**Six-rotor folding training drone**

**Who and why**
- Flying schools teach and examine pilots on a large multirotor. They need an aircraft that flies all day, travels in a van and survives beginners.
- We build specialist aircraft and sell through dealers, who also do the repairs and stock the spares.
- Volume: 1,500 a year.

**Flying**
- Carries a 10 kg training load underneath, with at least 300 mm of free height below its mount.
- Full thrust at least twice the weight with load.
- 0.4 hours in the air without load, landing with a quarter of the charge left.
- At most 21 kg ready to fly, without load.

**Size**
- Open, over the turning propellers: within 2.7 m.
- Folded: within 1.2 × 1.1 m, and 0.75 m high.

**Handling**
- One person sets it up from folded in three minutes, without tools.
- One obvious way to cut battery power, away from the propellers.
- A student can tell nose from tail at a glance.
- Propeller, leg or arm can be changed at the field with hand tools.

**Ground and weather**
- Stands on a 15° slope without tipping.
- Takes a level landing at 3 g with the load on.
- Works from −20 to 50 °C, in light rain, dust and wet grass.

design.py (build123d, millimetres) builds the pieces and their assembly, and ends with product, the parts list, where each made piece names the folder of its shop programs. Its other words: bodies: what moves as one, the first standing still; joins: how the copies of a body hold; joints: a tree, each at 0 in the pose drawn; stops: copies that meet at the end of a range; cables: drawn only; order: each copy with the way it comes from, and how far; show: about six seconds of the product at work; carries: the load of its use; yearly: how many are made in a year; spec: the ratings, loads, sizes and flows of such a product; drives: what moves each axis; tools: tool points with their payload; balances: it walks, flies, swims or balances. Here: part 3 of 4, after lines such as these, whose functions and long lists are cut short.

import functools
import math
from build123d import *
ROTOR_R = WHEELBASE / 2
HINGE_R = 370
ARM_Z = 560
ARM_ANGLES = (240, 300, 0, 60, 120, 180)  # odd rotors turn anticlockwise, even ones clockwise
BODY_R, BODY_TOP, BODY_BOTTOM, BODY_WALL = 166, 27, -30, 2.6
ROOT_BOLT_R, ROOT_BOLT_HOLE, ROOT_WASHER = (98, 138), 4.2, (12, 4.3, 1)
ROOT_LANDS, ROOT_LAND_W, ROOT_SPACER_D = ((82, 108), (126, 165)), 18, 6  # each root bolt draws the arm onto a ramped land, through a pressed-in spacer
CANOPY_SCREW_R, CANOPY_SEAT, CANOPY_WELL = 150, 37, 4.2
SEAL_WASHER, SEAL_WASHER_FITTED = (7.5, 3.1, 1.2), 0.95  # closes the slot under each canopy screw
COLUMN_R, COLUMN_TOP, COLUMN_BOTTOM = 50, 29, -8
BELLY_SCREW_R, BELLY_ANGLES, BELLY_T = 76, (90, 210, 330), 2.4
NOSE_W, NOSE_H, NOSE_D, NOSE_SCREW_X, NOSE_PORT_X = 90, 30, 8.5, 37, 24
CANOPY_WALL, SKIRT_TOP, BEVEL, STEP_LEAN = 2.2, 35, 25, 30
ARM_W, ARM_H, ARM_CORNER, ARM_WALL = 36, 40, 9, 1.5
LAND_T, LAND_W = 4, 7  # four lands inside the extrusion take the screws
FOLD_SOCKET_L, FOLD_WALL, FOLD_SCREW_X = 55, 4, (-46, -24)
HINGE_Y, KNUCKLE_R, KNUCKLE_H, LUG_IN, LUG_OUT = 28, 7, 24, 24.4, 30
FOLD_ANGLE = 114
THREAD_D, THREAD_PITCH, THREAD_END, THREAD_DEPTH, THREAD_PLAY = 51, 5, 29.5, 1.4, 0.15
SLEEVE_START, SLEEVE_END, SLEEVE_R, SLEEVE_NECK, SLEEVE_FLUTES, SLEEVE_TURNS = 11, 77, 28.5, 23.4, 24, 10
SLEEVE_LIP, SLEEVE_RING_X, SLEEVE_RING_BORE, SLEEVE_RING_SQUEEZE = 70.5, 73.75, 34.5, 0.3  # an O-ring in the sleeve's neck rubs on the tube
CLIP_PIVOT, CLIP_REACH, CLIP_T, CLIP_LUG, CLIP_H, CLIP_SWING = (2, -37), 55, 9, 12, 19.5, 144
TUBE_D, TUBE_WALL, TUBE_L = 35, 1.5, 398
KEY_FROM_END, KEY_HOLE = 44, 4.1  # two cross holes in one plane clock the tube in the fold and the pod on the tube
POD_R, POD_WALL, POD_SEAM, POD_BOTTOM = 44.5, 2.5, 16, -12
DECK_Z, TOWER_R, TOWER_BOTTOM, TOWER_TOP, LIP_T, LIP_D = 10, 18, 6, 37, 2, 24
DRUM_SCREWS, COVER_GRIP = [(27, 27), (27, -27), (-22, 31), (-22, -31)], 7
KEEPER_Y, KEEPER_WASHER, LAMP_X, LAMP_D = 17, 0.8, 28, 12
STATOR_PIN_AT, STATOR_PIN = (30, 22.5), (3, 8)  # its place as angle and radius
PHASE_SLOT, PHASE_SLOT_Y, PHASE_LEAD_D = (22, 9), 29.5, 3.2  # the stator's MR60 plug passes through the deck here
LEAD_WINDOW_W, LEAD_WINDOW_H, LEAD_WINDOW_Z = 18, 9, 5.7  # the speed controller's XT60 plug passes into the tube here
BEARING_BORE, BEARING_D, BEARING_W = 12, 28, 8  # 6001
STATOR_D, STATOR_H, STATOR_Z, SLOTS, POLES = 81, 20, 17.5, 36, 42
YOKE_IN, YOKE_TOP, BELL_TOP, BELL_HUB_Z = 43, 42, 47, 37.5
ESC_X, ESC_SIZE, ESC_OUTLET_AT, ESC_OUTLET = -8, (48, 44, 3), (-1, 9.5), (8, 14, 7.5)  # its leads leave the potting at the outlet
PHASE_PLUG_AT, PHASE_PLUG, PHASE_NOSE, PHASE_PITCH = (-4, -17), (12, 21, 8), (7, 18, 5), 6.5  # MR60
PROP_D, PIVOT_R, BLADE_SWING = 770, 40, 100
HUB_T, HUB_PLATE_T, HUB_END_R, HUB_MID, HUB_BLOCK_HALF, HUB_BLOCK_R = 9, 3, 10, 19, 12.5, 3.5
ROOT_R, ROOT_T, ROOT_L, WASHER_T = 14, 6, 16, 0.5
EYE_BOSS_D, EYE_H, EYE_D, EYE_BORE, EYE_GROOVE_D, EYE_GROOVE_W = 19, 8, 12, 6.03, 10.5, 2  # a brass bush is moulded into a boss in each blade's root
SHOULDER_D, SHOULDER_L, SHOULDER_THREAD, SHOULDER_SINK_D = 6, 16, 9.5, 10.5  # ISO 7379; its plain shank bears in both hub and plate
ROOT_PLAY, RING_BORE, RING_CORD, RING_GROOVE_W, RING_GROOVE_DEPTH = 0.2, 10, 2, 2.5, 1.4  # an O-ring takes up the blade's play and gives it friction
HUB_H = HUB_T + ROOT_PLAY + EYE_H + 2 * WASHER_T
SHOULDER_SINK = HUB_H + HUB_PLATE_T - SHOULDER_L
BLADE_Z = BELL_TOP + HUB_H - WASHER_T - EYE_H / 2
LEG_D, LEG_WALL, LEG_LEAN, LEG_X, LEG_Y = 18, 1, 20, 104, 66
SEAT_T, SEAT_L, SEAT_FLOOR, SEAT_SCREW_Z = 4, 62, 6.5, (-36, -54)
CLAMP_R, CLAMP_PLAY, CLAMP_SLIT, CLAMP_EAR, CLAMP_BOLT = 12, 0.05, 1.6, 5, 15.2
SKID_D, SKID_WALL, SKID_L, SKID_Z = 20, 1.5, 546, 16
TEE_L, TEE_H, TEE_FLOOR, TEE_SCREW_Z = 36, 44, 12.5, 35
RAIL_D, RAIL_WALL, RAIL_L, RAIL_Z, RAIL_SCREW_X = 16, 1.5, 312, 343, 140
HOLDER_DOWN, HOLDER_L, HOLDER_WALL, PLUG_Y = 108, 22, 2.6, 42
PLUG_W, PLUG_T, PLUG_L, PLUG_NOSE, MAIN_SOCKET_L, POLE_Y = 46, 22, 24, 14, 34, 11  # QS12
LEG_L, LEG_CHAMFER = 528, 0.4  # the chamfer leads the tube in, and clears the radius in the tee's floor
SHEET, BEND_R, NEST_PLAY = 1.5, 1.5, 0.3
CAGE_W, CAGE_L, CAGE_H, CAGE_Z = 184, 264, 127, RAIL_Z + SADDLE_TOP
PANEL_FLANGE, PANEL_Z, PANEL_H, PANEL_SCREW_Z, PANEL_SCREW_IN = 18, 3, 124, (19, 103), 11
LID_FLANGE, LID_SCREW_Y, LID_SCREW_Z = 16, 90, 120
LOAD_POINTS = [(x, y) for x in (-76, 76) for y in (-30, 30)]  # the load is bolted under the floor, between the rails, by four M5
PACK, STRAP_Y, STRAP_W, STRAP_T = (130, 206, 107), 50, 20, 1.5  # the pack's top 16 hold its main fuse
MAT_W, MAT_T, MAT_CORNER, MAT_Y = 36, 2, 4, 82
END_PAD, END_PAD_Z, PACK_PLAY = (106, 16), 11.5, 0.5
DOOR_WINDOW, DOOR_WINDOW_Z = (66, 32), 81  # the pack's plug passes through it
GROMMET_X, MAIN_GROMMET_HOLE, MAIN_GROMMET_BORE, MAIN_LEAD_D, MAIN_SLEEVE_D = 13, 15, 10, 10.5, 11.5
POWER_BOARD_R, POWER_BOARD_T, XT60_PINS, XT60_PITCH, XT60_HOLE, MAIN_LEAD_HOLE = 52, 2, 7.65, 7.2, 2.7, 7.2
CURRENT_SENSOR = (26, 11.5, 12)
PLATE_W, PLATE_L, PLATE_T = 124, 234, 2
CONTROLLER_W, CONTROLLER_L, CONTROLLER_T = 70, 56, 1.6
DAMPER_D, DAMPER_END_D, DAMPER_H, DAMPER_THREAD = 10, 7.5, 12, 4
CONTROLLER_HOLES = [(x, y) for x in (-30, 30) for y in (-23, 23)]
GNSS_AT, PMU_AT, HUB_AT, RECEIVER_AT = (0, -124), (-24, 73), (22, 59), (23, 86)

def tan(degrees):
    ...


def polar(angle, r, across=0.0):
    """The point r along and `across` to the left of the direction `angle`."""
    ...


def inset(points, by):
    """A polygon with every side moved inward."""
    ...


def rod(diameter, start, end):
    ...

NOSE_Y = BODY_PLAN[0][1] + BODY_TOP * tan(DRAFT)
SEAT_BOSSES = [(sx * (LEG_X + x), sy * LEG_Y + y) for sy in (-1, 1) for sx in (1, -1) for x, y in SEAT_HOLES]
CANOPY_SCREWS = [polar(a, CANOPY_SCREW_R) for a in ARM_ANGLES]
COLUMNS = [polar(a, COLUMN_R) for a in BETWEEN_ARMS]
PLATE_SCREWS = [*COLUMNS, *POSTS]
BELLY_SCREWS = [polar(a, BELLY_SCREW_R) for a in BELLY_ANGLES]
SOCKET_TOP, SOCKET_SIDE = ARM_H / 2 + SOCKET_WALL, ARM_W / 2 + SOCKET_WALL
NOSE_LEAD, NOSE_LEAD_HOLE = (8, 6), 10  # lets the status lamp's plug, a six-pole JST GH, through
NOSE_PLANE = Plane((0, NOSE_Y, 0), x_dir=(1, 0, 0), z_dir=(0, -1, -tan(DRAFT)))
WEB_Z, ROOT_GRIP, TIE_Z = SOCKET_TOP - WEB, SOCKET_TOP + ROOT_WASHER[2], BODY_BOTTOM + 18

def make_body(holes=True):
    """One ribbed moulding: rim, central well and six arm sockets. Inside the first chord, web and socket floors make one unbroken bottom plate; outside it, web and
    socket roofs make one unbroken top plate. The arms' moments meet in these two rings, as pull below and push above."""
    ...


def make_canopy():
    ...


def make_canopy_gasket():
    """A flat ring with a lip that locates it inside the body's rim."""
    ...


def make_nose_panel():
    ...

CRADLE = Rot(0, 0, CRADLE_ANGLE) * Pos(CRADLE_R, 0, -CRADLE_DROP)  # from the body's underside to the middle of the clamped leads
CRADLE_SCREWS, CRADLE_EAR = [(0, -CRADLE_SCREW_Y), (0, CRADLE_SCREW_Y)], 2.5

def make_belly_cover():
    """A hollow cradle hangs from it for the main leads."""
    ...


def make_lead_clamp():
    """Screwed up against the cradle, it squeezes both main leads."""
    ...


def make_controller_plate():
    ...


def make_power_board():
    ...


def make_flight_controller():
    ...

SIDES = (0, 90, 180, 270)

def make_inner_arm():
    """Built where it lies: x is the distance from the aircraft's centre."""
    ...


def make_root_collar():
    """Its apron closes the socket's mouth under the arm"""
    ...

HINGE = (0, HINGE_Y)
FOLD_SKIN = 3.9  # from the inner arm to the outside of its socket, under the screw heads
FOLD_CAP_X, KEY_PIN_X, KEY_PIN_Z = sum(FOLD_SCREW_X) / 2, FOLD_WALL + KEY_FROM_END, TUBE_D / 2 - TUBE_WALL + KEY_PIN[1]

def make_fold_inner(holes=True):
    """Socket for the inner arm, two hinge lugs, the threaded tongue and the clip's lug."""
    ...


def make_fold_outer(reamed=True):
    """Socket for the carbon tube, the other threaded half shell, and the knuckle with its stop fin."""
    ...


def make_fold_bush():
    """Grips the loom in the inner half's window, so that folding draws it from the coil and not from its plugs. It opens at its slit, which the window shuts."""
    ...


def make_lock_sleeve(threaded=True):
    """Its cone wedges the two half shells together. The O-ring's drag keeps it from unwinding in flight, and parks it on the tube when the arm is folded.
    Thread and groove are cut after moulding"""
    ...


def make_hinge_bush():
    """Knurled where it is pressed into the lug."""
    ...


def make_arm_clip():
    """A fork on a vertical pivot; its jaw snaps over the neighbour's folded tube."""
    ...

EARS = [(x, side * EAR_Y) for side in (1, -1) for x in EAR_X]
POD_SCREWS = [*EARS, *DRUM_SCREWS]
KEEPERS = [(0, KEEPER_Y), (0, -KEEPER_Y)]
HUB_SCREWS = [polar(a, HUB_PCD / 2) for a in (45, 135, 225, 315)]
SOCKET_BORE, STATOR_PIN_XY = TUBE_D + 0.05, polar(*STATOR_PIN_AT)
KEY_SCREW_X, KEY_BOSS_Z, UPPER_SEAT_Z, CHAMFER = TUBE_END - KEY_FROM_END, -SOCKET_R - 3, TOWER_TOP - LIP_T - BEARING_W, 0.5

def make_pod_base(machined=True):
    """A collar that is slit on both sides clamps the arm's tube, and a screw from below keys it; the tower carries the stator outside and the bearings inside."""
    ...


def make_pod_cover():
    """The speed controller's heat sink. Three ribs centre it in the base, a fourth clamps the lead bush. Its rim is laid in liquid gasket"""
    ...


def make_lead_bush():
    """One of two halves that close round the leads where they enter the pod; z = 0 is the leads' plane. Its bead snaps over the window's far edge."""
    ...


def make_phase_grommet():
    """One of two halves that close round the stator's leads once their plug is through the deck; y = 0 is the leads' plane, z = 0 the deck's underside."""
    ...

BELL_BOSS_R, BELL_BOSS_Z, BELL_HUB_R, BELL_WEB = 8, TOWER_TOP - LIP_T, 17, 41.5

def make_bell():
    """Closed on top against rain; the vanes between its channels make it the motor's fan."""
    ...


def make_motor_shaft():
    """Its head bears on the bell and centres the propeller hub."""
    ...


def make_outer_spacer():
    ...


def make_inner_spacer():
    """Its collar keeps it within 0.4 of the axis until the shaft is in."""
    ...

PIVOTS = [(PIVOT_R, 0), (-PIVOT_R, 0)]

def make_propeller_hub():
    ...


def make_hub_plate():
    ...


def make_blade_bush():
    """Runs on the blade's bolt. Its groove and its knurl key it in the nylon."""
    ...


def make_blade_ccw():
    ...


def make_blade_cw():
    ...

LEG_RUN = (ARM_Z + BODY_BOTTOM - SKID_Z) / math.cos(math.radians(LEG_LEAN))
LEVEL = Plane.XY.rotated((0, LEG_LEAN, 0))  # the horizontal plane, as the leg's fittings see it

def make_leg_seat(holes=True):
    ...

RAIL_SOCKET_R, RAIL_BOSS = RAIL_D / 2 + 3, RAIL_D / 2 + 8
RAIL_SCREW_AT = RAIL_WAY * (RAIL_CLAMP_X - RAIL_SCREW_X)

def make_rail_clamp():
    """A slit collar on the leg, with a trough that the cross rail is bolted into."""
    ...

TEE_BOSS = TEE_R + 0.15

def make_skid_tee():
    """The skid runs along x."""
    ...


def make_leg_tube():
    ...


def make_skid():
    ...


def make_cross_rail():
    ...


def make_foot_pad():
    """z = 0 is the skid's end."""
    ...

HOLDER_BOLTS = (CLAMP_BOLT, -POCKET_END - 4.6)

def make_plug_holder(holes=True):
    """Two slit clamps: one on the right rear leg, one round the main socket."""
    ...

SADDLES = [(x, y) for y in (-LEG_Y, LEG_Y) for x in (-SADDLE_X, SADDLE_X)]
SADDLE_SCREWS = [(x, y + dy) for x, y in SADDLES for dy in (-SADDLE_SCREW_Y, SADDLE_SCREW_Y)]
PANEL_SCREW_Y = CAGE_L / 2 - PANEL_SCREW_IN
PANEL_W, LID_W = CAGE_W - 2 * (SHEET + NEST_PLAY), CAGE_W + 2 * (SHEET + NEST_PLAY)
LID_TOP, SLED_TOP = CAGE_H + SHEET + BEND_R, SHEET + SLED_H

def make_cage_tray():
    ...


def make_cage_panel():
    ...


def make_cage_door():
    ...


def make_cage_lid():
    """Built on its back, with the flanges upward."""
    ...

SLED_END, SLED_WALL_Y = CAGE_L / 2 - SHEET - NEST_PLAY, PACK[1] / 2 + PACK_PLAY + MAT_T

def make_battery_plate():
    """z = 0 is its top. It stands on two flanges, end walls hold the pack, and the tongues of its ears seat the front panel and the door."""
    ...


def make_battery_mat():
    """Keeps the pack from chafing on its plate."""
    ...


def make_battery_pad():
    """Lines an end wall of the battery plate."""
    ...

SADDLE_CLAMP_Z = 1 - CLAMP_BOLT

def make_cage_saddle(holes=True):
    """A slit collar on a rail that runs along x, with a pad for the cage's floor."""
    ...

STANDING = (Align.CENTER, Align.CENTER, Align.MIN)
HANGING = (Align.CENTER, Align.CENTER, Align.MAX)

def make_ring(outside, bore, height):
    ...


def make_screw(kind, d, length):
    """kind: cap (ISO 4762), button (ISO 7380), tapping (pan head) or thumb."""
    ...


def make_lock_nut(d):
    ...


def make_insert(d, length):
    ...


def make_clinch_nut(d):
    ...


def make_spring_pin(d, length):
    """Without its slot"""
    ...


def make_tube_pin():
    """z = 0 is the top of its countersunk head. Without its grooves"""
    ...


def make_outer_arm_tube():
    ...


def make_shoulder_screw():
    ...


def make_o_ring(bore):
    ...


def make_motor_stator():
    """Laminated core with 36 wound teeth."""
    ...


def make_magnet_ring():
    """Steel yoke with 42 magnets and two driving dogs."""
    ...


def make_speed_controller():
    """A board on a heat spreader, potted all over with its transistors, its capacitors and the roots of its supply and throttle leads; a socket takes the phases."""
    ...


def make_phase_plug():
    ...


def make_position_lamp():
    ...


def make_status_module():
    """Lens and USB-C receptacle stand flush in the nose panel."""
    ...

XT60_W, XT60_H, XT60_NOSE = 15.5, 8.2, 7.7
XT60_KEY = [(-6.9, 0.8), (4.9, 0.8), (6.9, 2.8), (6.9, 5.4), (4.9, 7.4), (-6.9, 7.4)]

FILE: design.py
def make_arm_socket():
    """XT60PW-F; x = 0 is the board's edge."""
    with BuildPart() as socket:
        Box(XT60_PINS + 2, XT60_W, XT60_H, align=(Align.MAX, Align.CENTER, Align.MIN))
        with BuildSketch(Plane.YZ):
            Polygon(*XT60_KEY, align=None)
        extrude(amount=XT60_NOSE)
    return socket.part


def make_arm_plug():
    """XT60-M, keyed by its two cut corners."""
    with BuildPart() as plug:
        Box(16, XT60_W, XT60_H, align=(Align.MIN, Align.CENTER, Align.MIN))
        with BuildSketch(Plane.YZ):
            Polygon(*inset(XT60_KEY, 0.02), align=None)
        extrude(amount=XT60_NOSE, mode=Mode.SUBTRACT)
    return plug.part


def make_main_socket():
    """Its mouth is on z = 0 and faces down."""
    with BuildPart() as socket:
        Box(PLUG_T, PLUG_W, MAIN_SOCKET_L, align=STANDING)
        Box(PLUG_T - 3, PLUG_W - 3, PLUG_NOSE, align=STANDING, mode=Mode.SUBTRACT)
    return socket.part


def make_battery_plug():
    with BuildPart() as plug:
        Box(PLUG_T, PLUG_W, PLUG_L, align=HANGING)
        Box(PLUG_T - 2.96, PLUG_W - 2.96, PLUG_NOSE, align=STANDING)
    return plug.part


def make_box(width, length, height, corner):
    with BuildPart() as box:
        with BuildSketch():
            RectangleRounded(width, length, corner)
        extrude(amount=height)
        chamfer(box.edges().group_by(Axis.Z)[-1], 1)
    return box.part


def make_battery_strap():
    """A closed band, without its buckle"""
    with BuildPart() as strap:
        with BuildSketch(Plane.XZ):
            with Locations((0, -STRAP_T)):
                RectangleRounded(PACK[0] + 2 * STRAP_T, PACK[2] + MAT_T + SHEET + 2 * STRAP_T, STRAP_T, align=(Align.CENTER, Align.MIN))
            Rectangle(PACK[0], PACK[2] + MAT_T + SHEET, align=(Align.CENTER, Align.MIN), mode=Mode.SUBTRACT)
        extrude(amount=STRAP_W / 2, both=True)
    return strap.part


def make_grommet(panel, bore, hole):
    r = hole / 2
    with BuildPart() as grommet:
        with BuildSketch(Plane.XZ):
            Polygon((bore / 2, -1.5), (r + 1.5, -1.5), (r + 1.5, 0), (r, 0), (r, panel), (r + 1, panel), (r, panel + 1.5), (bore / 2, panel + 1.5), align=None)
        revolve(axis=Axis.Z)
    return grommet.part


def make_door_grommet():
    length, width = DOOR_WINDOW
    with BuildPart() as grommet:
        for z, high, lip in ((-1.5, 1.5, 3), (0, SHEET, 0), (SHEET, 1.5, 1.6)):
            with BuildSketch(Plane.XY.offset(z)):
                SlotOverall(length + lip, width + lip)
                SlotOverall(length - 4, width - 4, mode=Mode.SUBTRACT)
            extrude(amount=high)
    return grommet.part


def make_damper():
    """A solid barrel between two tapped ends."""
    end = DAMPER_END_D / 2
    with BuildPart() as damper:
        with BuildSketch(Plane.XZ):
            with BuildLine():
                Polyline((end, DAMPER_H), (0, DAMPER_H), (0, 0), (end, 0))
                ThreePointArc((end, 0), (DAMPER_D / 2, DAMPER_H / 2), (end, DAMPER_H))
            make_face()
        revolve(axis=Axis.Z)
        add([rod(3, (0, 0, z), (0, 0, z + DAMPER_THREAD)) for z in (0, DAMPER_H - DAMPER_THREAD)], mode=Mode.SUBTRACT)
    return damper.part


# ================================================================ places
FLIP = Rot(180, 0, 0)
CENTRE = Pos(0, 0, ARM_Z)
ARMS = [CENTRE * Rot(0, 0, a) for a in ARM_ANGLES]
FOLDS = [arm * Pos(HINGE_R, 0, 0) for arm in ARMS]
PODS = [arm * Pos(ROTOR_R, 0, 0) for arm in ARMS]
PROPS = [pod * Rot(0, 0, 90) for pod in PODS]
BLADES = [prop * Rot(0, 0, turn) * Pos(PIVOT_R, 0, BLADE_Z) for prop in PROPS for turn in (0, 180)]
CLIPS = [fold * Pos(*CLIP_PIVOT, 0) for fold in FOLDS]
CORNERS = [(0, -LEG_Y), (180, -LEG_Y), (0, LEG_Y), (180, LEG_Y)]  # front left, front right, rear left, rear right
LEGS = [Pos(0, y, ARM_Z + BODY_BOTTOM) * Rot(0, 0, turn) * Pos(LEG_X, 0, 0) * Rot(0, -LEG_LEAN, 0) for turn, y in CORNERS]
RAIL_CLAMPS = [leg * Pos(0, 0, (RAIL_Z - ARM_Z - BODY_BOTTOM) / math.cos(math.radians(LEG_LEAN))) for leg in LEGS]
TEES = [leg * Pos(0, 0, -LEG_RUN) * Rot(0, 0, 90 - turn) for leg, (turn, y) in zip(LEGS, CORNERS)]
SKIDS = [Pos(0, LEG_Y, 0) * tee for tee in TEES[:2]]
HOLDER = LEGS[3] * Pos(0, 0, -HOLDER_DOWN)
CAGE = Pos(0, 0, CAGE_Z)
SLED = CAGE * Pos(0, 0, SLED_TOP)
MAIN_SOCKET = HOLDER * Pos(0, -PLUG_Y, -MAIN_SOCKET_L / 2)
CAGE_SADDLES = [Pos(x, y, RAIL_Z) for x, y in SADDLES]
NOSE = CENTRE * NOSE_PLANE.location
LEAD_CLAMP = CENTRE * Pos(0, 0, BODY_BOTTOM) * CRADLE
PLATE = CENTRE * Pos(0, 0, COLUMN_TOP)
PLATE_TOP = PLATE * Pos(0, 0, PLATE_T)
CONTROLLER = PLATE_TOP * Pos(0, 0, DAMPER_H)
ESC_TOP = POD_BOTTOM + POD_WALL + ESC_SIZE[2]


def facing(point, way):
    return Plane(point, z_dir=way).location


def each(places, local):
    return [place * spot for place in places for spot in local]


def clamp_spots(x, z):
    """The screw's and the nut's place on a clamp's ear."""
    return facing((x, CLAMP_EAR, z), (0, 1, 0)), facing((x, -CLAMP_EAR, z), (0, -1, 0))


CLAMPS = [(place * screw, place * nut) for places, spots in ((LEGS, [(-CLAMP_BOLT, z) for z in SEAT_SCREW_Z]), (RAIL_CLAMPS, [(CLAMP_BOLT, 0)]),
                                                            (TEES, [(CLAMP_BOLT, TEE_SCREW_Z)]), ([HOLDER * Rot(0, 0, 90)], [(CLAMP_BOLT, 0)]),
                                                            (CAGE_SADDLES, [(0, SADDLE_CLAMP_Z)]), ([HOLDER * Rot(0, 0, 90)], [(HOLDER_BOLTS[1], 0)]))
          for place in places for screw, nut in (clamp_spots(*spot) for spot in spots)]
CROSS = [*((clamp * facing(RAIL_SCREW_AT + (0, RAIL_D / 2, 0), (0, 1, 0)), clamp * facing(RAIL_SCREW_AT - (0, RAIL_BOSS, 0), (0, -1, 0))) for clamp in RAIL_CLAMPS),
         *((tee * facing((0, TEE_BOSS, 0), (0, 1, 0)), tee * facing((0, -TEE_BOSS, 0), (0, -1, 0))) for tee in TEES)]
FOLD_SCREWS = [facing((x, *polar(a, (ARM_H if a % 180 else ARM_W) / 2 + FOLD_SKIN + 0.38 + x * tan(0.6))), (0, *polar(a, 1))) for a in SIDES for x in FOLD_SCREW_X]
PANEL_SPOTS = [(side, y * PANEL_SCREW_Y, z) for y in (-1, 1) for side in (1, -1) for z in PANEL_SCREW_Z]
LID_SPOTS = [(side, y * LID_SCREW_Y, LID_SCREW_Z) for side in (1, -1) for y in (-1, 1)]


def on_cage(spots, width, outward=1):
    return [CAGE * facing((side * width / 2, y, z), (side * outward, 0, 0)) for side, y, z in spots]


def placed(shape, places):
    return [place * shape for place in places]


if __name__ == "__main__":
    foot_pad, nut_m3, nut_m4, nut_m5 = make_foot_pad(), make_lock_nut(3), make_lock_nut(4), make_lock_nut(5)
    tapping, button_m3, short_m3 = make_screw("tapping", 2.9, 9.5), make_screw("button", 3, 8), make_screw("button", 3, 6)
    assembly = Compound(children=[
        CENTRE * make_body(),  # Body-1
        CENTRE * make_canopy(),  # Canopy-1
        CENTRE * Pos(0, 0, BODY_TOP) * make_canopy_gasket(),  # Canopy gasket-1
        *placed(make_insert(3, 5), [CENTRE * Pos(x, y, CANOPY_SEAT) for x, y in CANOPY_SCREWS]),  # Canopy insert
        *placed(make_ring(*SEAL_WASHER), [CENTRE * Pos(x, y, CANOPY_SEAT + CANOPY_WALL) for x, y in CANOPY_SCREWS]),  # Canopy seal washer
        *placed(button_m3, [CENTRE * Pos(x, y, CANOPY_SEAT + CANOPY_WALL + SEAL_WASHER_FITTED) for x, y in CANOPY_SCREWS]),  # Canopy screw
        CENTRE * facing((NOSE_LEAD[0], NOSE_Y + 0.2, NOSE_LEAD[1]), (0, 1, 0)) * make_ring(NOSE_LEAD_HOLE + 0.4, 3, 4),  # Nose bush-1
        NOSE * make_nose_panel(),  # Nose panel-1
        NOSE * make_status_module(),  # Status lamp module-1
        *placed(tapping, [NOSE * Pos(x, 0, 2) for x in (-NOSE_SCREW_X, NOSE_SCREW_X)]),  # Nose screw
        CENTRE * Pos(0, 0, BODY_BOTTOM) * make_belly_cover(),  # Belly cover-1

        *placed(tapping, [CENTRE * Pos(x, y, BODY_BOTTOM - BELLY_T) * FLIP for x, y in BELLY_SCREWS]),  # Belly screw
        *placed(make_grommet(BELLY_T, MAIN_GROMMET_BORE, MAIN_GROMMET_HOLE), [CENTRE * Pos(x, 0, BODY_BOTTOM - BELLY_T) for x in (-GROMMET_X, GROMMET_X)]),  # Belly grommet
        LEAD_CLAMP * make_lead_clamp(),  # Lead clamp-1
        *placed(tapping, [LEAD_CLAMP * Pos(x, y, -CRADLE_EAR) * FLIP for x, y in CRADLE_SCREWS]),  # Lead clamp screw
        CENTRE * Pos(0, 0, COLUMN_BOTTOM - POWER_BOARD_T) * make_power_board(),  # Power board-1
        CENTRE * Pos(-GROMMET_X, 0, COLUMN_BOTTOM - POWER_BOARD_T) * FLIP * make_ring(*CURRENT_SENSOR),  # Current sensor-1
        *placed(tapping, [CENTRE * Pos(x, y, COLUMN_BOTTOM - POWER_BOARD_T) * FLIP for x, y in COLUMNS]),  # Board screw
        *placed(make_arm_socket(), each(ARMS, [Pos(POWER_BOARD_R, 0, COLUMN_BOTTOM)])),  # Arm socket
        *placed(make_arm_plug(), each(ARMS, [Pos(POWER_BOARD_R, 0, COLUMN_BOTTOM)])),  # Arm plug
        PLATE * make_controller_plate(),  # Controller plate-1
        *placed(tapping, [PLATE_TOP * Pos(x, y, 0) for x, y in PLATE_SCREWS]),  # Plate screw
        *placed(make_damper(), [PLATE_TOP * Pos(x, y, 0) for x, y in CONTROLLER_HOLES]),  # Damper
        *placed(make_screw("button", 3, 5), [PLATE * Pos(x, y, 0) * FLIP for x, y in CONTROLLER_HOLES]),  # Damper screw, thread lock
        CONTROLLER * make_flight_controller(),  # Flight controller-1
        *placed(make_screw("button", 3, 5), [CONTROLLER * Pos(x, y, CONTROLLER_T) for x, y in CONTROLLER_HOLES]),  # Controller screw, thread lock
        PLATE_TOP * Pos(*GNSS_AT, 0) * make_box(54, 54, 14, 24),  # Satellite receiver-1
        PLATE_TOP * Pos(*PMU_AT, 0) * make_box(36, 50, 14, 3),  # Power unit-1
        PLATE_TOP * Pos(*HUB_AT, 0) * make_box(34, 22, 9, 2),  # CAN hub-1
        PLATE_TOP * Pos(*RECEIVER_AT, 0) * make_box(38, 22, 13, 2),  # Radio receiver-1

        *placed(make_inner_arm(), ARMS),  # Inner arm
        *placed(make_root_collar(), each(ARMS, [Plane.YZ.offset(BODY_R).location])),  # Root collar
        *placed(make_ring(ROOT_SPACER_D, ROOT_BOLT_HOLE, ARM_H - LAND_T), each(ARMS, [Pos(r, 0, LAND_T - ARM_H / 2) for r in ROOT_BOLT_R])),  # Root spacer
        *placed(make_ring(*ROOT_WASHER), each(ARMS, [Pos(r, 0, z) for r, z in zip(ROOT_BOLT_R, (-ROOT_GRIP, SOCKET_TOP))])),  # Root washer
        *placed(make_screw("cap", 4, 55), each(ARMS, [Pos(r, 0, z) for r, z in zip(ROOT_BOLT_R, (ARM_H / 2, ROOT_GRIP))])),  # Root bolt
        *placed(nut_m4, each(ARMS, [Pos(r, 0, -z) * FLIP for r, z in zip(ROOT_BOLT_R, (ROOT_GRIP, ARM_H / 2))])),  # Root nut
        *placed(make_fold_inner(), FOLDS),  # Fold inner
        *placed(make_fold_bush(), each(FOLDS, [Plane.YZ.offset(-FOLD_WALL).location])),  # Fold bush
        *placed(button_m3, each(FOLDS, FOLD_SCREWS)),  # Fold screw, thread lock
        *placed(make_hinge_bush(), each(FOLDS, [Pos(*HINGE, LUG_OUT), Pos(*HINGE, -LUG_OUT) * FLIP])),  # Hinge bush
        *placed(make_screw("cap", 5, 70), each(FOLDS, [Pos(*HINGE, LUG_OUT + 1)])),  # Hinge bolt
        *placed(nut_m5, each(FOLDS, [Pos(*HINGE, -LUG_OUT - 1) * FLIP])),  # Hinge nut
        *placed(make_fold_outer(), FOLDS),  # Fold outer
        *placed(make_lock_sleeve(), FOLDS),  # Lock sleeve
        *placed(make_o_ring(SLEEVE_RING_BORE), each(FOLDS, [Plane.YZ.offset(SLEEVE_RING_X).location])),  # Sleeve friction ring
        *placed(make_arm_clip(), CLIPS),  # Arm clip
        *placed(make_ring(9, 4.3, 1.2), each(CLIPS, [Pos(0, 0, CLIP_LUG)])),  # Clip washer
        *placed(make_screw("cap", 4, 45), each(CLIPS, [Pos(0, 0, CLIP_H)])),  # Clip bolt
        *placed(nut_m4, each(CLIPS, [Pos(0, 0, -CLIP_H) * FLIP])),  # Clip nut
        *placed(make_outer_arm_tube(), each(FOLDS, [Plane.YZ.offset(FOLD_WALL).location])),  # Outer arm tube
        *placed(make_tube_pin(), each(FOLDS, [Pos(KEY_PIN_X, 0, KEY_PIN_Z), Pos(KEY_PIN_X, 0, -KEY_PIN_Z) * FLIP])),  # Tube pin

        *placed(make_pod_base(), PODS),  # Pod base
        *placed(make_screw("button", 4, 8), each(PODS, [Pos(KEY_SCREW_X, 0, KEY_BOSS_Z) * FLIP])),  # Key screw, thread lock
        *placed(make_lead_bush(), each(PODS, [Pos(0, 0, LEAD_WINDOW_Z), Pos(0, 0, LEAD_WINDOW_Z) * FLIP])),  # Lead bush
        *placed(make_phase_grommet(), each(PODS, [Pos(0, PHASE_SLOT_Y, DECK_Z) * Rot(0, 0, turn) for turn in (0, 180)])),  # Phase grommet
        *placed(make_pod_cover(), PODS),  # Pod cover
        *placed(make_screw("cap", 4, 16), each(PODS, [Pos(x, y, -COVER_GRIP) * FLIP for x, y in POD_SCREWS])),  # Pod screw, thread lock
        *placed(make_speed_controller(), each(PODS, [Pos(ESC_X, 0, POD_BOTTOM + POD_WALL)])),  # Speed controller
        *placed(make_phase_plug(), each(PODS, [Pos(*PHASE_PLUG_AT, ESC_TOP + PHASE_PLUG[2] / 2)])),  # Phase plug
        *placed(make_position_lamp(), each(PODS, [Pos(LAMP_X, 0, POD_BOTTOM)])),  # Position lamp
        *placed(make_motor_stator(), each(PODS, [Pos(0, 0, STATOR_Z)])),  # Motor stator
        *placed(make_spring_pin(*STATOR_PIN), each(PODS, [Pos(*STATOR_PIN_XY, STATOR_Z - STATOR_PIN[1] / 2)])),  # Stator pin
        *placed(make_ring(BEARING_D, 17.7, BEARING_W), each(PODS, [Pos(0, 0, BELL_BOSS_Z - BEARING_W), Pos(0, 0, TOWER_BOTTOM)])),  # Bearing outer ring
        *placed(make_ring(17.1, BEARING_BORE, BEARING_W), each(PODS, [Pos(0, 0, BELL_BOSS_Z - BEARING_W), Pos(0, 0, TOWER_BOTTOM)])),  # Bearing inner ring
        *placed(make_outer_spacer(), each(PODS, [Pos(0, 0, TOWER_BOTTOM + BEARING_W)])),  # Outer spacer
        *placed(make_inner_spacer(), each(PODS, [Pos(0, 0, TOWER_BOTTOM + BEARING_W)])),  # Inner spacer
        *placed(make_ring(9, 3.2, KEEPER_WASHER), each(PODS, [Pos(x, y, TOWER_BOTTOM) * FLIP for x, y in KEEPERS])),  # Bearing washer
        *placed(short_m3, each(PODS, [Pos(x, y, TOWER_BOTTOM - KEEPER_WASHER) * FLIP for x, y in KEEPERS])),  # Bearing screw, thread lock
        *placed(make_magnet_ring(), each(PODS, [Pos(0, 0, STATOR_Z)])),  # Motor rotor
        *placed(make_bell(), PROPS),  # Bell
        *placed(make_motor_shaft(), PODS),  # Motor shaft
        *placed(make_ring(15, 5.3, 1.2), each(PODS, [Pos(0, 0, TOWER_BOTTOM - 1.2)])),  # Shaft washer
        *placed(make_screw("button", 5, 10), each(PODS, [Pos(0, 0, TOWER_BOTTOM - 1.2) * FLIP])),  # Shaft screw, thread lock

        *placed(make_propeller_hub(), each(PROPS, [Pos(0, 0, BELL_TOP)])),  # Propeller hub
        *placed(make_hub_plate(), each(PROPS, [Pos(0, 0, BELL_TOP + HUB_H)])),  # Hub plate
        *placed(make_screw("button", 4, 30), each(PROPS, [Pos(x, y, BELL_TOP + HUB_H + HUB_PLATE_T) for x, y in HUB_SCREWS])),  # Hub screw, thread lock
        *placed(make_shoulder_screw(), each(PROPS, [Pos(x, y, BELL_TOP + SHOULDER_SINK) * FLIP for x, y in PIVOTS])),  # Blade bolt
        *placed(make_ring(10, 5.3, 1), each(PROPS, [Pos(x, y, BELL_TOP + HUB_H + HUB_PLATE_T) for x, y in PIVOTS])),  # Blade nut washer
        *placed(nut_m5, each(PROPS, [Pos(x, y, BELL_TOP + HUB_H + HUB_PLATE_T + 1) for x, y in PIVOTS])),  # Blade nut
        *placed(make_ring(18, SHOULDER_D + 0.2, WASHER_T), each(BLADES, [Pos(0, 0, -EYE_H / 2 - WASHER_T), Pos(0, 0, EYE_H / 2)])),  # Blade washer
        *placed(make_o_ring(RING_BORE), each(PROPS, [Pos(x, y, BELL_TOP + HUB_T + (ROOT_PLAY - RING_GROOVE_DEPTH) / 2) for x, y in PIVOTS])),  # Blade friction ring
        *placed(make_blade_bush(), BLADES),  # Blade bush
        *placed(make_blade_ccw(), [place for k, place in enumerate(BLADES) if k % 4 < 2]),  # Propeller blade CCW
        *placed(make_blade_cw(), [place for k, place in enumerate(BLADES) if k % 4 > 1]),  # Propeller blade CW

        *placed(make_leg_seat(), LEGS),  # Leg seat
        *placed(make_insert(4, 8), [CENTRE * Pos(x, y, BODY_BOTTOM) * FLIP for x, y in SEAT_BOSSES]),  # Seat insert
        *placed(make_screw("cap", 4, 12), [CENTRE * Pos(x, y, BODY_BOTTOM - SEAT_T) * FLIP for x, y in SEAT_BOSSES]),  # Seat screw, thread lock
        *placed(make_leg_tube(), each(LEGS, [Pos(0, 0, -SEAT_FLOOR - LEG_L)])),  # Leg tube
        *placed(make_rail_clamp(), RAIL_CLAMPS),  # Rail clamp
        *placed(make_cross_rail(), [Pos(0, y, RAIL_Z) for y in (-LEG_Y, LEG_Y)]),  # Cross rail
        *placed(make_skid_tee(), TEES),  # Skid tee
        *placed(make_skid(), SKIDS),  # Skid
        *placed(foot_pad, each(SKIDS, [facing((-SKID_L / 2, 0, 0), (-1, 0, 0))])),  # Front foot pad
        *placed(foot_pad, each(SKIDS, [facing((SKID_L / 2, 0, 0), (1, 0, 0))])),  # Rear foot pad
        *placed(make_screw("cap", 3, 16), [screw for screw, nut in CLAMPS]),  # Clamp screw
        *placed(nut_m3, [nut for screw, nut in CLAMPS]),  # Clamp nut
        *placed(make_screw("cap", 3, 30), [screw for screw, nut in CROSS]),  # Cross screw
        *placed(nut_m3, [nut for screw, nut in CROSS]),  # Cross nut
        HOLDER * make_plug_holder(),  # Plug holder-1
        MAIN_SOCKET * make_main_socket(),  # Main socket-1
        MAIN_SOCKET * make_battery_plug(),  # Battery plug-1

        CAGE * make_cage_tray(),  # Cage tray-1
        CAGE * Pos(0, -CAGE_L / 2, PANEL_Z) * make_cage_panel(),  # Cage panel-1
        CAGE * Rot(0, 0, 180) * Pos(0, -CAGE_L / 2, PANEL_Z) * make_cage_door(),  # Cage door-1
        CAGE * Pos(0, CAGE_L / 2, DOOR_WINDOW_Z) * Rot(90, 0, 0) * make_door_grommet(),  # Door grommet-1
        CAGE * Pos(0, 0, LID_TOP) * Rot(0, 180, 0) * make_cage_lid(),  # Cage lid-1
        *placed(make_clinch_nut(3), [*on_cage(PANEL_SPOTS, PANEL_W - 2 * SHEET, -1), *on_cage(LID_SPOTS, CAGE_W - 2 * SHEET, -1)]),  # Clinch nut
        *placed(make_clinch_nut(5), [CAGE * Pos(x, y, SHEET) for x, y in LOAD_POINTS]),  # Load nut
        *placed(short_m3, [*on_cage(PANEL_SPOTS[:4], CAGE_W), *on_cage(LID_SPOTS, LID_W)]),  # Cage screw, thread lock
        *placed(make_screw("thumb", 3, 6), on_cage(PANEL_SPOTS[4:], CAGE_W)),  # Thumb screw
        *placed(make_cage_saddle(), CAGE_SADDLES),  # Cage saddle
        *placed(tapping, [CAGE * Pos(x, y, SHEET) for x, y in SADDLE_SCREWS]),  # Saddle screw
        SLED * make_battery_plate(),  # Battery plate-1
        *placed(make_battery_mat(), [SLED * Pos(0, y, 0) for y in (-MAT_Y, MAT_Y)]),  # Battery mat
        *placed(make_battery_pad(), [SLED * Rot(0, 0, turn) * Pos(0, SLED_WALL_Y, END_PAD_Z) * Rot(90, 0, 0) for turn in (0, 180)]),  # Battery pad
        SLED * Pos(0, 0, MAT_T) * make_box(*PACK, 4),  # Battery-1
        *placed(make_battery_strap(), [SLED * Pos(0, y, -SHEET) for y in (-STRAP_Y, STRAP_Y)]),  # Battery strap
    ])


# ================================================================ product
def copies(name, k=None, count=1):
    """The copies of a piece on arm (or leg) k, which has `count` of them; without k, the first `count`."""
    first = 0 if k is None else (k - 1) * count
    return [f"{name}-{first + n + 1}" for n in range(count)]


def point(place, *local):
    return [round(v, 3) for v in (place * Pos(*local)).position]


def way(place, *local):
    return [round(v, 5) for v in ((place * Pos(*local)).position - place.position).normalized()]


def blades(k):
    return copies("Propeller blade CCW" if k % 2 else "Propeller blade CW", (k + 1) // 2, 2)


def put(names, direction=None, travel=30, **more):
    step = {"put": [names] if isinstance(names, str) else names, **more}
    return {**step, "from": direction, "travel": travel} if direction else step


def made(name, material, finish, **more):
    return {name: {"folder": name.lower().replace(" ", "_"), "material": material, "finish": finish, **more}}


def unit(name, bought, grams, material, finish, **more):
    return {name: {"bought": bought, "grams": grams, "material": material, "finish": finish, **more}}


def standard(bought, *names, finish="stainless steel"):
    return {name: {"bought": bought, "finish": finish} for name in names}


def thread(male, d, pitch, start, end):
    return {"male": male, "d": d, "pitch": pitch, "from": list(start), "to": list(end)}


UP, DOWN = [0, 0, 1], [0, 0, -1]
SIX, FOUR = range(1, 7), range(1, 5)
NYLON, BLACK, ANODISED, COATED, CARBON = "PA6-GF30", "#1e1e20 plastic", "black anodised", "#202022 paint", "#262628 plastic"
MOTOR = "frameless brushless outrunner motor, stator 81 x 20, 36 slots, 42 poles, 100 rpm/V, 48 V 55 A"
BEARING_SCREW, SHAFT_SCREW, HUB_SCREW, POD_SCREW, FOLD_SCREW, SEAT_SCREW, DAMPER_SCREW, CAGE_SCREW, KEY_SCREW, CONTROLLER_SCREW = (
    f"{name} screw, thread lock" for name in ("Bearing", "Shaft", "Hub", "Pod", "Fold", "Seat", "Damper", "Cage", "Key", "Controller"))

PIECES = {
    **made("Body", NYLON, BLACK), **made("Canopy", "ASA", "#1560ff plastic"), **made("Canopy gasket", "silicone", "black rubber"),
    **made("Nose panel", "ASA", BLACK), **made("Belly cover", "ASA", BLACK), **made("Controller plate", "phenolic laminate", BLACK),
    **made("Power board", "FR4", "black plastic"), **made("Flight controller", "FR4", "green plastic"),
    **made("Inner arm", "aluminium 6061-T6", ANODISED), **made("Root collar", "rubber EPDM", "black rubber"),
    **made("Fold inner", NYLON, BLACK), **made("Fold outer", NYLON, BLACK), **made("Lock sleeve", NYLON, BLACK),
    **made("Hinge bush", "brass C360", "brass"), **made("Arm clip", "PA6", BLACK),
    **made("Pod base", "aluminium A380", COATED), **made("Pod cover", "aluminium A380", COATED), **made("Bell", "aluminium 6061-T6", ANODISED),
    **made("Motor shaft", "stainless steel 420", "stainless steel"), **made("Outer spacer", "aluminium 6061-T6", "aluminium"),
    **made("Inner spacer", "aluminium 6061-T6", "aluminium"),
    **made("Propeller hub", "aluminium 6061-T6", ANODISED), **made("Hub plate", "aluminium 5052-H32", ANODISED),
    **made("Propeller blade CCW", NYLON, "#303032 plastic"), **made("Propeller blade CW", NYLON, "#303032 plastic"),
    **made("Leg seat", NYLON, BLACK), **made("Rail clamp", NYLON, BLACK), **made("Skid tee", NYLON, BLACK), **made("Plug holder", NYLON, BLACK),
    **made("Skid", "aluminium 6061-T6", ANODISED), **made("Cross rail", "aluminium 6061-T6", ANODISED),
    **made("Front foot pad", "rubber EPDM", "#f02a2a plastic", folder="foot_pad"), **made("Rear foot pad", "rubber EPDM", "black rubber", folder="foot_pad"),
    **made("Cage tray", "aluminium 5052-H32", ANODISED), **made("Cage panel", "aluminium 5052-H32", ANODISED), **made("Cage lid", "aluminium 5052-H32", ANODISED),
    **made("Cage door", "aluminium 5052-H32", ANODISED), **made("Cage saddle", NYLON, BLACK), **made("Battery mat", "rubber EPDM", "black rubber"), **made("Lead bush", "rubber EPDM", "black rubber"),
    **made("Battery plate", "aluminium 5052-H32", ANODISED), **made("Battery pad", "rubber EPDM", "black rubber"), **made("Fold bush", "rubber EPDM", "black rubber"),
    **made("Phase grommet", "rubber EPDM", "black rubber"), **made("Blade bush", "brass C360", "brass"), **made("Lead clamp", "ASA", BLACK),
    **unit("Outer arm tube", f"roll-wrapped carbon fibre tube 35 x 32 x {TUBE_L} with an insulating glass outer ply, cross-drilled {KEY_HOLE}", 98, "carbon fibre", CARBON),
    **unit("Leg tube", f"roll-wrapped carbon fibre tube 18 x 16 x {LEG_L}, ends chamfered", 44, "carbon fibre", CARBON),
    **unit("Motor stator", MOTOR, 370, "steel", "copper"), **unit("Motor rotor", MOTOR, 150, "steel", COATED),
    **unit("Speed controller", "potted sensorless FOC speed controller 50.4 V 80 A with flying supply and throttle leads and MR60 socket", 75, "aluminium", "black plastic"),
    **unit("Phase plug", "MR60 three-pole motor plug 60 A", 4, "PA6", "yellow plastic"),
    **unit("Position lamp", "LED position lamp 12 V 1 W", 4, "PC", "clear"),
    **unit("Status lamp module", "CAN status lamp 5 V 0.5 W with USB-C service port", 6, "PC", "#08080a plastic"),
    **unit("Satellite receiver", "CAN GNSS receiver with compass 5 V 0.5 W", 40, "ABS", "dark grey plastic"),
    **unit("Power unit", "power management unit 50.4 V to 5 V 3 A with battery voltage output", 45, "aluminium", "dark grey paint"),
    **unit("CAN hub", "CAN hub module with four sockets 5 V", 10, "ABS", "dark grey plastic"),
    **unit("Radio receiver", "2.4 GHz S.BUS radio receiver with two-way telemetry 5 V 1 W", 18, "ABS", "dark grey plastic"),
    **unit("Current sensor", "ring Hall current sensor 400 A 5 V", 12, "ABS", "black plastic"),
    **unit("Battery", "lithium polymer battery 12S 44.4 V 22 Ah 25C with protection board, thermistor and, at the root of its plus lead, a 400 A fuse that breaks 5 kA at 60 V DC", 5100, "PVC", "#cfd0d2 plastic"),
    **unit("Battery strap", "hook-and-loop webbing strap 20 mm", 12, "fabric", "black fabric", flexible=True),
    **unit("Arm socket", "XT60PW-F board socket 60 A", 4, "PA6", "yellow plastic"), **unit("Arm plug", "XT60-M plug 60 A", 4, "PA6", "yellow plastic"),
    **unit("Main socket", "QS12 anti-spark socket 250 A, 380 A for a minute", 45, "PA6", "black plastic"),
    **unit("Battery plug", "QS12 anti-spark plug 250 A, 380 A for a minute", 40, "PA6", "black plastic"),
    **unit("Belly grommet", "rubber grommet 10 x 15 x 2.4", 0.8, "rubber", "black rubber"), **unit("Door grommet", "oval rubber grommet for a hole 66 x 32 x 1.5", 3, "rubber", "black rubber"),
    **unit("Nose bush", "slit EPDM cable bush 3 x 10.4 x 4", 0.3, "rubber EPDM", "black rubber"),
    **unit("Canopy seal washer", "steel-backed EPDM sealing washer 3.1 x 7.5 x 1.2", 0.2, "rubber EPDM", "black rubber"),
    **unit("Root spacer", "aluminium spacer sleeve 4.2 x 6 x 36", 1.4, "aluminium", "aluminium"),
    **unit("Tube pin", "grooved drive pin 4 x 5 with countersunk head", 0.6, "stainless steel", "stainless steel"), **unit("Stator pin", "ISO 8752 spring pin 3 x 8", 0.3, "stainless steel", "stainless steel"),
    **unit("Bearing washer", "ISO 7093 washer M3", 0.4, "stainless steel", "stainless steel"), **unit("Root washer", "ISO 7093 washer M4", 0.8, "stainless steel", "stainless steel"),
    **unit("Damper", "silicone vibration mount 10 x 12, 45 N/mm axial, 8 N/mm in shear, M3 both ends", 2, "silicone", "black rubber",
           threads=[thread(False, 3, 0.5, (0, 0, 0), (0, 0, DAMPER_THREAD)), thread(False, 3, 0.5, (0, 0, DAMPER_H), (0, 0, DAMPER_H - DAMPER_THREAD))]),
    **unit("Blade bolt", "ISO 7379 shoulder screw 6 x 16 M5, grade 12.9, zinc flake", 7, "steel", "blackened steel", threads=[thread(True, 5, 0.8, (0, 0, -SHOULDER_L), (0, 0, -SHOULDER_L - SHOULDER_THREAD))]),
    **unit("Blade washer", "acetal thrust washer 6.2 x 18 x 0.5", 0.2, "acetal (POM)", "black plastic"),
    **unit("Clip washer", "EPDM friction washer 4.3 x 9 x 1.2", 0.1, "rubber EPDM", "black rubber"),
    **unit("Shaft washer", "ISO 7093 washer M5", 1.4, "stainless steel", "stainless steel"),
    **unit("Thumb screw", "DIN 464 knurled thumb screw M3x6 with a nylon locking patch", 4, "stainless steel", "blackened steel", threads=[thread(True, 3, 0.5, (0, 0, 0), (0, 0, -6))]),
    **standard("BEARING 6001", "Bearing outer ring", "Bearing inner ring"),
    **standard("INSERT M3x5", "Canopy insert", finish="brass"), **standard("INSERT M4x8", "Seat insert", finish="brass"), **standard("CLINCH M3", "Clinch nut"), **standard("CLINCH M5", "Load nut"),
    **standard("TAPPING 2.9x9.5", "Nose screw", "Belly screw", "Lead clamp screw", "Board screw", "Plate screw", "Saddle screw", finish="blackened steel"),
    **standard("ORING 10x2", "Blade friction ring", finish="black rubber"), **standard("ORING 34.5x2", "Sleeve friction ring", finish="black rubber"),
    **standard("ISO7089 M5", "Blade nut washer"), **standard("ISO7380 M4x8", KEY_SCREW),
    **standard("ISO7380 M3x8", "Canopy screw", FOLD_SCREW), **standard("ISO7380 M3x6", CAGE_SCREW, BEARING_SCREW, finish="blackened steel"),
    **standard("ISO7380 M3x5", DAMPER_SCREW, CONTROLLER_SCREW), **standard("ISO7380 M5x10", SHAFT_SCREW), **standard("ISO7380 M4x30", HUB_SCREW, finish="blackened steel"),
    **standard("ISO4762 M3x16", "Clamp screw", finish="blackened steel"), **standard("ISO4762 M3x30", "Cross screw", finish="blackened steel"), **standard("ISO4762 M4x12", SEAT_SCREW),
    **standard("ISO4762 M4x16", POD_SCREW), **standard("ISO4762 M4x45", "Clip bolt", finish="blackened steel"), **standard("ISO4762 M4x55", "Root bolt"),
    **standard("ISO4762 M5x70", "Hinge bolt", finish="blackened steel"), **standard("ISO10511 M3", "Clamp nut", "Cross nut", finish="blackened steel"),
    **standard("ISO10511 M4", "Root nut", "Clip nut", finish="blackened steel"), **standard("ISO7040 M5", "Hinge nut", finish="blackened steel"), **standard("ISO7040 M5", "Blade nut"),
}


def on_arm(k, **counts):
    return [copy for name, count in counts.items() for copy in copies(name.replace("_", " "), k, count)]


def arm_bodies(k):
    return {
        f"arm {k}": on_arm(k, Fold_outer=1, Outer_arm_tube=1, Pod_base=1, Pod_cover=1, Speed_controller=1, Position_lamp=1, Motor_stator=1,
                           Bearing_outer_ring=2, Bearing_washer=2, Outer_spacer=1, Lead_bush=2, Phase_grommet=2, Phase_plug=1, Tube_pin=2, Stator_pin=1)
        + copies(BEARING_SCREW, k, 2) + copies(POD_SCREW, k, len(POD_SCREWS)) + copies(KEY_SCREW, k),
        f"sleeve {k}": on_arm(k, Lock_sleeve=1, Sleeve_friction_ring=1),
        f"clip {k}": on_arm(k, Arm_clip=1),
        f"rotor {k}": on_arm(k, Bell=1, Motor_rotor=1, Motor_shaft=1, Bearing_inner_ring=2, Inner_spacer=1, Shaft_washer=1, Propeller_hub=1, Hub_plate=1,
                             Blade_bolt=2, Blade_nut=2, Blade_nut_washer=2, Blade_washer=4, Blade_friction_ring=2) + copies(SHAFT_SCREW, k) + copies(HUB_SCREW, k, 4),
        **{f"blade {k}{side}": [blade, bush] for side, blade, bush in zip("ab", blades(k), copies("Blade bush", k, 2))},
    }


def unlocked(k):
    """The sleeve run back and both blades laid along the arm."""
    return {f"lock {k}": 360 * SLEEVE_TURNS, f"blade {k}a": 90, f"blade {k}b": -90}


def arm_joints(k):
    fold, neighbour = FOLDS[k - 1], k % 6 + 1
    return [
        {"name": f"fold {k}", "type": "hinge", "on": "frame", "moves": f"arm {k}", "at": point(fold, *HINGE, 0), "axis": UP, "range": [0, FOLD_ANGLE],
         "after": {**unlocked(k), **unlocked(neighbour), f"fold {neighbour}": 80}, "holds_by": [f"Lock sleeve-{k}", f"Fold inner-{k}"]},
        {"name": f"lock {k}", "type": "screw", "on": f"arm {k}", "moves": f"sleeve {k}", "at": point(fold, 0, 0, 0), "axis": way(fold, 1, 0, 0), "pitch": THREAD_PITCH,
         "range": [0, 360 * SLEEVE_TURNS], "comes_out": True, "holds_by": [f"Sleeve friction ring-{k}", f"Outer arm tube-{k}"]},
        {"name": f"clip {k}", "type": "hinge", "on": "frame", "moves": f"clip {k}", "at": point(CLIPS[k - 1], 0, 0, 0), "axis": UP, "range": [0, CLIP_SWING],
         "holds_by": [f"Clip washer-{k}", f"Arm clip-{k}"]},
        {"name": f"rotor {k}", "type": "hinge", "on": f"arm {k}", "moves": f"rotor {k}", "at": point(PODS[k - 1], 0, 0, STATOR_Z), "axis": UP if k % 2 else DOWN},
        # Spin straightens the blades; at rest the O-ring's friction holds them.
        *({"name": f"blade {k}{side}", "type": "hinge", "on": f"rotor {k}", "moves": f"blade {k}{side}", "at": point(BLADES[2 * k - 2 + n], 0, 0, 0), "axis": UP,
           "range": [-BLADE_SWING, BLADE_SWING], "holds_by": "load"} for n, side in enumerate("ab")),
    ]


def arm_stops(k):
    return [
        *({"joint": f"fold {k}", "at": at, "between": [f"Fold outer-{k}", f"Fold inner-{k}"]} for at in (0, FOLD_ANGLE)),
        *({"joint": f"clip {k}", "at": at, "between": [f"Arm clip-{k}", f"Fold inner-{k}"]} for at in (0, CLIP_SWING)),
        *({"joint": f"blade {k}{side}", "at": at, "between": [blade, f"Propeller hub-{k}"]} for side, blade in zip("ab", blades(k)) for at in (-BLADE_SWING, BLADE_SWING)),
    ]


def arm_joins(k):
    return [
        [f"Root collar-{k}", f"Inner arm-{k}", "press"], *([bush, f"Fold inner-{k}", "press"] for bush in copies("Hinge bush", k, 2)),
        [f"Outer arm tube-{k}", f"Fold outer-{k}", "glue"], [f"Pod base-{k}", f"Outer arm tube-{k}", "clamp"],
        [f"Speed controller-{k}", f"Pod cover-{k}", "glue"], [f"Position lamp-{k}", f"Pod cover-{k}", "glue"], [f"Motor stator-{k}", f"Pod base-{k}", "glue"],
        [f"Bearing outer ring-{2 * k - 1}", f"Pod base-{k}", "press"], [f"Bearing outer ring-{2 * k}", f"Pod base-{k}", "glue"],  # retaining compound
        [f"Motor shaft-{k}", f"Bell-{k}", "press"], [f"Motor rotor-{k}", f"Bell-{k}", "glue"], [f"Stator pin-{k}", f"Pod base-{k}", "press"],
        *([pin, f"Fold outer-{k}", "press"] for pin in copies("Tube pin", k, 2)), [f"Fold bush-{k}", f"Fold inner-{k}", "press"],
        *([half, f"Pod base-{k}", "snap"] for half in on_arm(k, Lead_bush=2, Phase_grommet=2)),
        *([blade, bush, "overmould"] for blade, bush in zip(blades(k), copies("Blade bush", k, 2))),
        *([spacer, f"Inner arm-{k}", "press"] for spacer in copies("Root spacer", k, 2)), [f"Arm socket-{k}", "Power board-1", "solder"],
        [f"Arm plug-{k}", f"Arm socket-{k}", "press"], [f"Phase plug-{k}", f"Speed controller-{k}", "press"],  # held by their sprung contacts
        [f"Canopy insert-{k}", "Body-1", "press"],  # set hot
    ]

FRAME_JOINS = [
    *([insert, "Body-1", "press"] for insert in copies("Seat insert", count=16)),  # set hot
    *([f"{fitting}-{k}", f"Leg tube-{k}", "clamp"] for k in FOUR for fitting in ("Leg seat", "Rail clamp", "Skid tee")),
    *([f"{end} foot pad-{k}", f"Skid-{k}", "press"] for end in ("Front", "Rear") for k in (1, 2)),
    *([f"Clinch nut-{n + 1}", ("Cage panel-1", "Cage door-1", "Cage tray-1")[n // 4], "press"] for n in range(12)),
    *([f"Cage saddle-{k}", f"Cross rail-{(k + 1) // 2}", "clamp"] for k in FOUR),
    *([f"{module}-1", "Controller plate-1", "glue"] for module in ("Satellite receiver", "Power unit", "CAN hub", "Radio receiver")),  # foam tape
    *([grommet, "Belly cover-1", "snap"] for grommet in copies("Belly grommet", count=2)), ["Door grommet-1", "Cage door-1", "snap"],
    *([strap, "Battery-1", "tie"] for strap in copies("Battery strap", count=2)),  # hook and loop, closed under the plate
    *([rubber, "Battery plate-1", "glue"] for name in ("Battery mat", "Battery pad") for rubber in copies(name, count=2)), *([nut, "Cage tray-1", "press"] for nut in copies("Load nut", count=4)),
    ["Current sensor-1", "Power board-1", "glue"],
    ["Status lamp module-1", "Nose panel-1", "glue"], ["Nose bush-1", "Body-1", "press"], ["Plug holder-1", "Leg tube-4", "clamp"], ["Plug holder-1", "Main socket-1", "clamp"],
    ["Battery plug-1", "Main socket-1", "press"],  # held by its sprung contacts
]


def arm_order(k):
    """The pod is wired and closed on the bench. Its loom, with the arm's plug on it, is then drawn through each piece of the arm in turn."""
    fold = FOLDS[k - 1]
    out, back, left = way(fold, 1, 0, 0), way(fold, -1, 0, 0), way(fold, 0, 1, 0)
    outer, inner, bushes, screws = copies("Bearing outer ring", k, 2), copies("Bearing inner ring", k, 2), copies("Hinge bush", k, 2), copies(FOLD_SCREW, k, 8)
    lead_bush, grommet, pins, pod_screws = copies("Lead bush", k, 2), copies("Phase grommet", k, 2), copies("Tube pin", k, 2), copies(POD_SCREW, k, len(POD_SCREWS))
    return [
        {"group": f"bell {k}", "steps": [put(f"Bell-{k}"), put(f"Motor shaft-{k}", UP, 50), put(f"Motor rotor-{k}", DOWN, 40)]},
        {"group": f"phase grommet {k}", "steps": [put(grommet[0]), put(grommet[1], left, 10)]},
        {"group": f"lead bush {k}", "steps": [put(lead_bush[0]), put(lead_bush[1], DOWN, 10)]},
        {"group": f"cover {k}", "steps": [put(f"Pod cover-{k}"), put(f"Speed controller-{k}", UP, 20), put(f"Position lamp-{k}", DOWN, 20),
                                          put(f"Phase plug-{k}", out, 12)]},  # it hangs through the deck on the stator's leads, with the cover held under the base
        {"group": f"motor {k}", "steps": [
            put(f"Pod base-{k}"), put([outer[0], inner[0]], DOWN, 45), put([f"Outer spacer-{k}", f"Inner spacer-{k}"], DOWN, 40), put([outer[1], inner[1]], DOWN, 30),
            put(copies("Bearing washer", k, 2), DOWN, 15), put(copies(BEARING_SCREW, k, 2), DOWN, 20), put(f"Stator pin-{k}", UP, 25), put(f"Motor stator-{k}", UP, 35),
            put(f"@phase grommet {k}", DOWN, 20), put(f"@bell {k}", UP, 45), put(f"Shaft washer-{k}", DOWN, 15), put(f"{SHAFT_SCREW}-{k}", DOWN, 25),
            put(f"@lead bush {k}", path=[[11 * v for v in out], [0, 0, -20]]), put(f"@cover {k}", DOWN, 40), put(pod_screws[len(EARS):], DOWN, 35)]},
        {"group": f"inner arm {k}", "steps": [put(f"Inner arm-{k}"), put(copies("Root spacer", k, 2), UP, 45)]},
        {"group": f"sleeve {k}", "steps": [put(f"Lock sleeve-{k}"), put(f"Sleeve friction ring-{k}", out, 10)]},
        {"group": f"arm {k}", "steps": [
            put(f"Fold inner-{k}"), put(bushes[0], UP, 15), put(bushes[1], DOWN, 15), put(f"Fold outer-{k}", out, 60), put(f"Hinge bolt-{k}", UP, 80), put(f"Hinge nut-{k}", DOWN, 20),
            put(f"Outer arm tube-{k}", out, 90), put(pins[0], UP, 15), put(pins[1], DOWN, 15),
            put(f"@sleeve {k}", path=[[travel * v for v in out] for travel in (25, 375)], lead=THREAD_PITCH, at=point(fold, 0, 0, 0)),
            put(f"@motor {k}", out, 70), put(f"{KEY_SCREW}-{k}", DOWN, 20), put(pod_screws[:len(EARS)], DOWN, 35), put(f"Fold bush-{k}", back, 65), put(f"@inner arm {k}", back, 60),
            *(put(screws[2 * n:2 * n + 2], way(fold, 0, *polar(side, 1)), 25) for n, side in enumerate(SIDES)),
            put(f"Arm clip-{k}", way(fold, -0.3, -1, 0), 30), put(f"Clip washer-{k}", way(fold, 0.5, -1, 0), 20), put(f"Clip bolt-{k}", UP, 60), put(f"Clip nut-{k}", DOWN, 20),
            put(f"Root collar-{k}", back, 105)]},
    ]


def propeller_order(k):
    washers = copies("Blade washer", k, 4)
    moulded = [{"group": f"blade {k}{side}", "steps": [put(bush), put(blade, UP, 10)]} for side, blade, bush in zip("ab", blades(k), copies("Blade bush", k, 2))]
    bench = [put(f"Propeller hub-{k}"), put(copies("Blade bolt", k, 2), DOWN, 35), put(copies("Blade friction ring", k, 2), UP, 30), put(washers[::2], UP, 30),
             *(put(f"@blade {k}{side}", UP, 30) for side in "ab"), put(washers[1::2], UP, 20), put(f"Hub plate-{k}", UP, 20), put(copies("Blade nut washer", k, 2), UP, 15), put(copies("Blade nut", k, 2), UP, 15)]
    return [*moulded, {"group": f"propeller {k}", "steps": bench}, put(f"@propeller {k}", UP, 20), put(copies(HUB_SCREW, k, 4), UP, 40)]


def fastened(kind, pairs, numbers):
    return [put(f"{kind} {part}-{n}", way(place, 0, 0, 1), 40 if kind == "Cross" else 20) for n in numbers for part, place in zip(("screw", "nut"), pairs[n - 1])]


def leg_order(k):
    leg = LEGS[k - 1]
    up, down = way(leg, 0, 0, 1), way(leg, 0, 0, -1)
    holder = [put("Plug holder-1", up, 130), *fastened("Clamp", CLAMPS, [17])] if k == 4 else []
    return [put(f"Rail clamp-{k}", way(leg, *LEVEL.x_dir), 45), *fastened("Cross", CROSS, [k]), put(f"Leg tube-{k}", down, 230), *holder,
            put(f"Leg seat-{k}", up, 70), put(f"Skid tee-{k}", down, 50), *fastened("Clamp", CLAMPS, [2 * k - 1, 2 * k, 8 + k, 12 + k])]


def sideways(name, numbers, spots, outward=1):
    return [put(f"{name}-{n}", [side * outward, 0, 0], 15) for n, (side, y, z) in zip(numbers, spots)]


FORWARD, AFT = [0, -1, 0], [0, 1, 0]
# Torques: clamp screws 0.4 N m, on saddles and plug holder 0.25; cross screws, which are only pins, 0.25; root and seat screws 1.2; pod and hub screws and blade nuts 2.
# The lock nuts of hinges and clips set their friction. Blades are paired to 0.1 g; each propeller, and each bell with its magnet ring, is balanced on the bench to 20 g mm.
ORDER = [
    put("Body-1"), put(copies("Canopy insert", count=6), UP, 15), put(copies("Seat insert", count=16), DOWN, 15),
    {"group": "power board", "steps": [put("Power board-1"), put(copies("Arm socket", count=6), UP, 15), put("Current sensor-1", DOWN, 20)]},
    put("@power board", DOWN, 50), put(copies("Board screw", count=6), DOWN, 40),
    {"group": "belly cover", "steps": [put("Belly cover-1"), put(copies("Belly grommet", count=2), DOWN, 15)]},
    put("@belly cover", DOWN, 20), put(copies("Belly screw", count=3), DOWN, 20), put("Lead clamp-1", DOWN, 20), put(copies("Lead clamp screw", count=2), DOWN, 20),
    *(step for n in (1, 2) for step in ({"group": f"legs {n}", "steps": [put(f"Cross rail-{n}"), put(f"Cage saddle-{2 * n - 1}", [-1, 0, 0], 90), put(f"Cage saddle-{2 * n}", [1, 0, 0], 90),
                                                                         *fastened("Clamp", CLAMPS, [16 + 2 * n, 17 + 2 * n]), *leg_order(2 * n - 1), *leg_order(2 * n)]},
                                        put(f"@legs {n}", DOWN, 30), put(copies(SEAT_SCREW, n, 8), DOWN, 25))),
    put(copies("Skid", count=2), FORWARD, 380), *fastened("Cross", CROSS, range(5, 9)),
    put(copies("Front foot pad", count=2), FORWARD, 70), put(copies("Rear foot pad", count=2), AFT, 70),
    put("Main socket-1", way(HOLDER, 0, 0, 1), 30), *fastened("Clamp", CLAMPS, [22]),
    *(step for k in SIX for step in (*arm_order(k), put(f"@arm {k}", way(ARMS[k - 1], 1, 0, 0), 100), put(f"Root washer-{2 * k}", UP, 20), put(copies("Root bolt", k, 2), UP, 70),
                                     put(f"Root washer-{2 * k - 1}", DOWN, 15), put(copies("Root nut", k, 2), DOWN, 15),
                                     put(f"Arm plug-{k}", path=[point(Rot(0, 0, ARM_ANGLES[k - 1]), 9, 0, 0), [0, 0, 50]]))),
    put("Nose bush-1", FORWARD, 15),
    {"group": "nose", "steps": [put("Nose panel-1"), put("Status lamp module-1", way(NOSE, 0, 0, -1), 15)]},
    put("@nose", way(NOSE, 0, 0, 1), 15), put(copies("Nose screw", count=2), way(NOSE, 0, 0, 1), 20),
    {"group": "avionics", "steps": [
        put("Controller plate-1"), put(copies("Damper", count=4), UP, 15), put(copies(DAMPER_SCREW, count=4), DOWN, 15),
        put("Flight controller-1", UP, 15), put(copies(CONTROLLER_SCREW, count=4), UP, 15),
        put(["Satellite receiver-1", "Power unit-1", "CAN hub-1", "Radio receiver-1"], UP, 20)]},
    put("@avionics", UP, 30), put(copies("Plate screw", count=len(PLATE_SCREWS)), UP, 30),
    put("Canopy gasket-1", UP, 40), put("Canopy-1", UP, 50), put(copies("Canopy seal washer", count=6), UP, 20), put(copies("Canopy screw", count=6), UP, 30),
    {"group": "front panel", "steps": [put("Cage panel-1"), *sideways("Clinch nut", range(1, 5), PANEL_SPOTS, -1)]},
    {"group": "door", "steps": [put("Cage door-1"), *sideways("Clinch nut", range(5, 9), PANEL_SPOTS[4:], -1), put("Door grommet-1", AFT, 15)]},
    {"group": "cage", "steps": [put("Cage tray-1"), *sideways("Clinch nut", range(9, 13), LID_SPOTS, -1), put(copies("Load nut", count=4), UP, 140)]},
    put("@cage", AFT, 320), put(copies("Saddle screw", count=8), UP, 20),
    put("@front panel", FORWARD, 30), *sideways(CAGE_SCREW, range(1, 5), PANEL_SPOTS),
    put("Cage lid-1", AFT, 300), *sideways(CAGE_SCREW, range(5, 9), LID_SPOTS),
    *(step for k in SIX for step in propeller_order(k)),
    {"group": "battery", "steps": [put("Battery plate-1"), put(copies("Battery mat", count=2), UP, 30), put("Battery pad-1", FORWARD, 10), put("Battery pad-2", AFT, 10),
                                   put("Battery-1", UP, 30), put(copies("Battery strap", count=2), in_place="wound")]},
    put("@battery", AFT, 280),
    put("@door", AFT, 30), *sideways("Thumb screw", range(1, 5), PANEL_SPOTS[4:]), put("Battery plug-1", way(HOLDER, 0, 0, -1), 20),
]
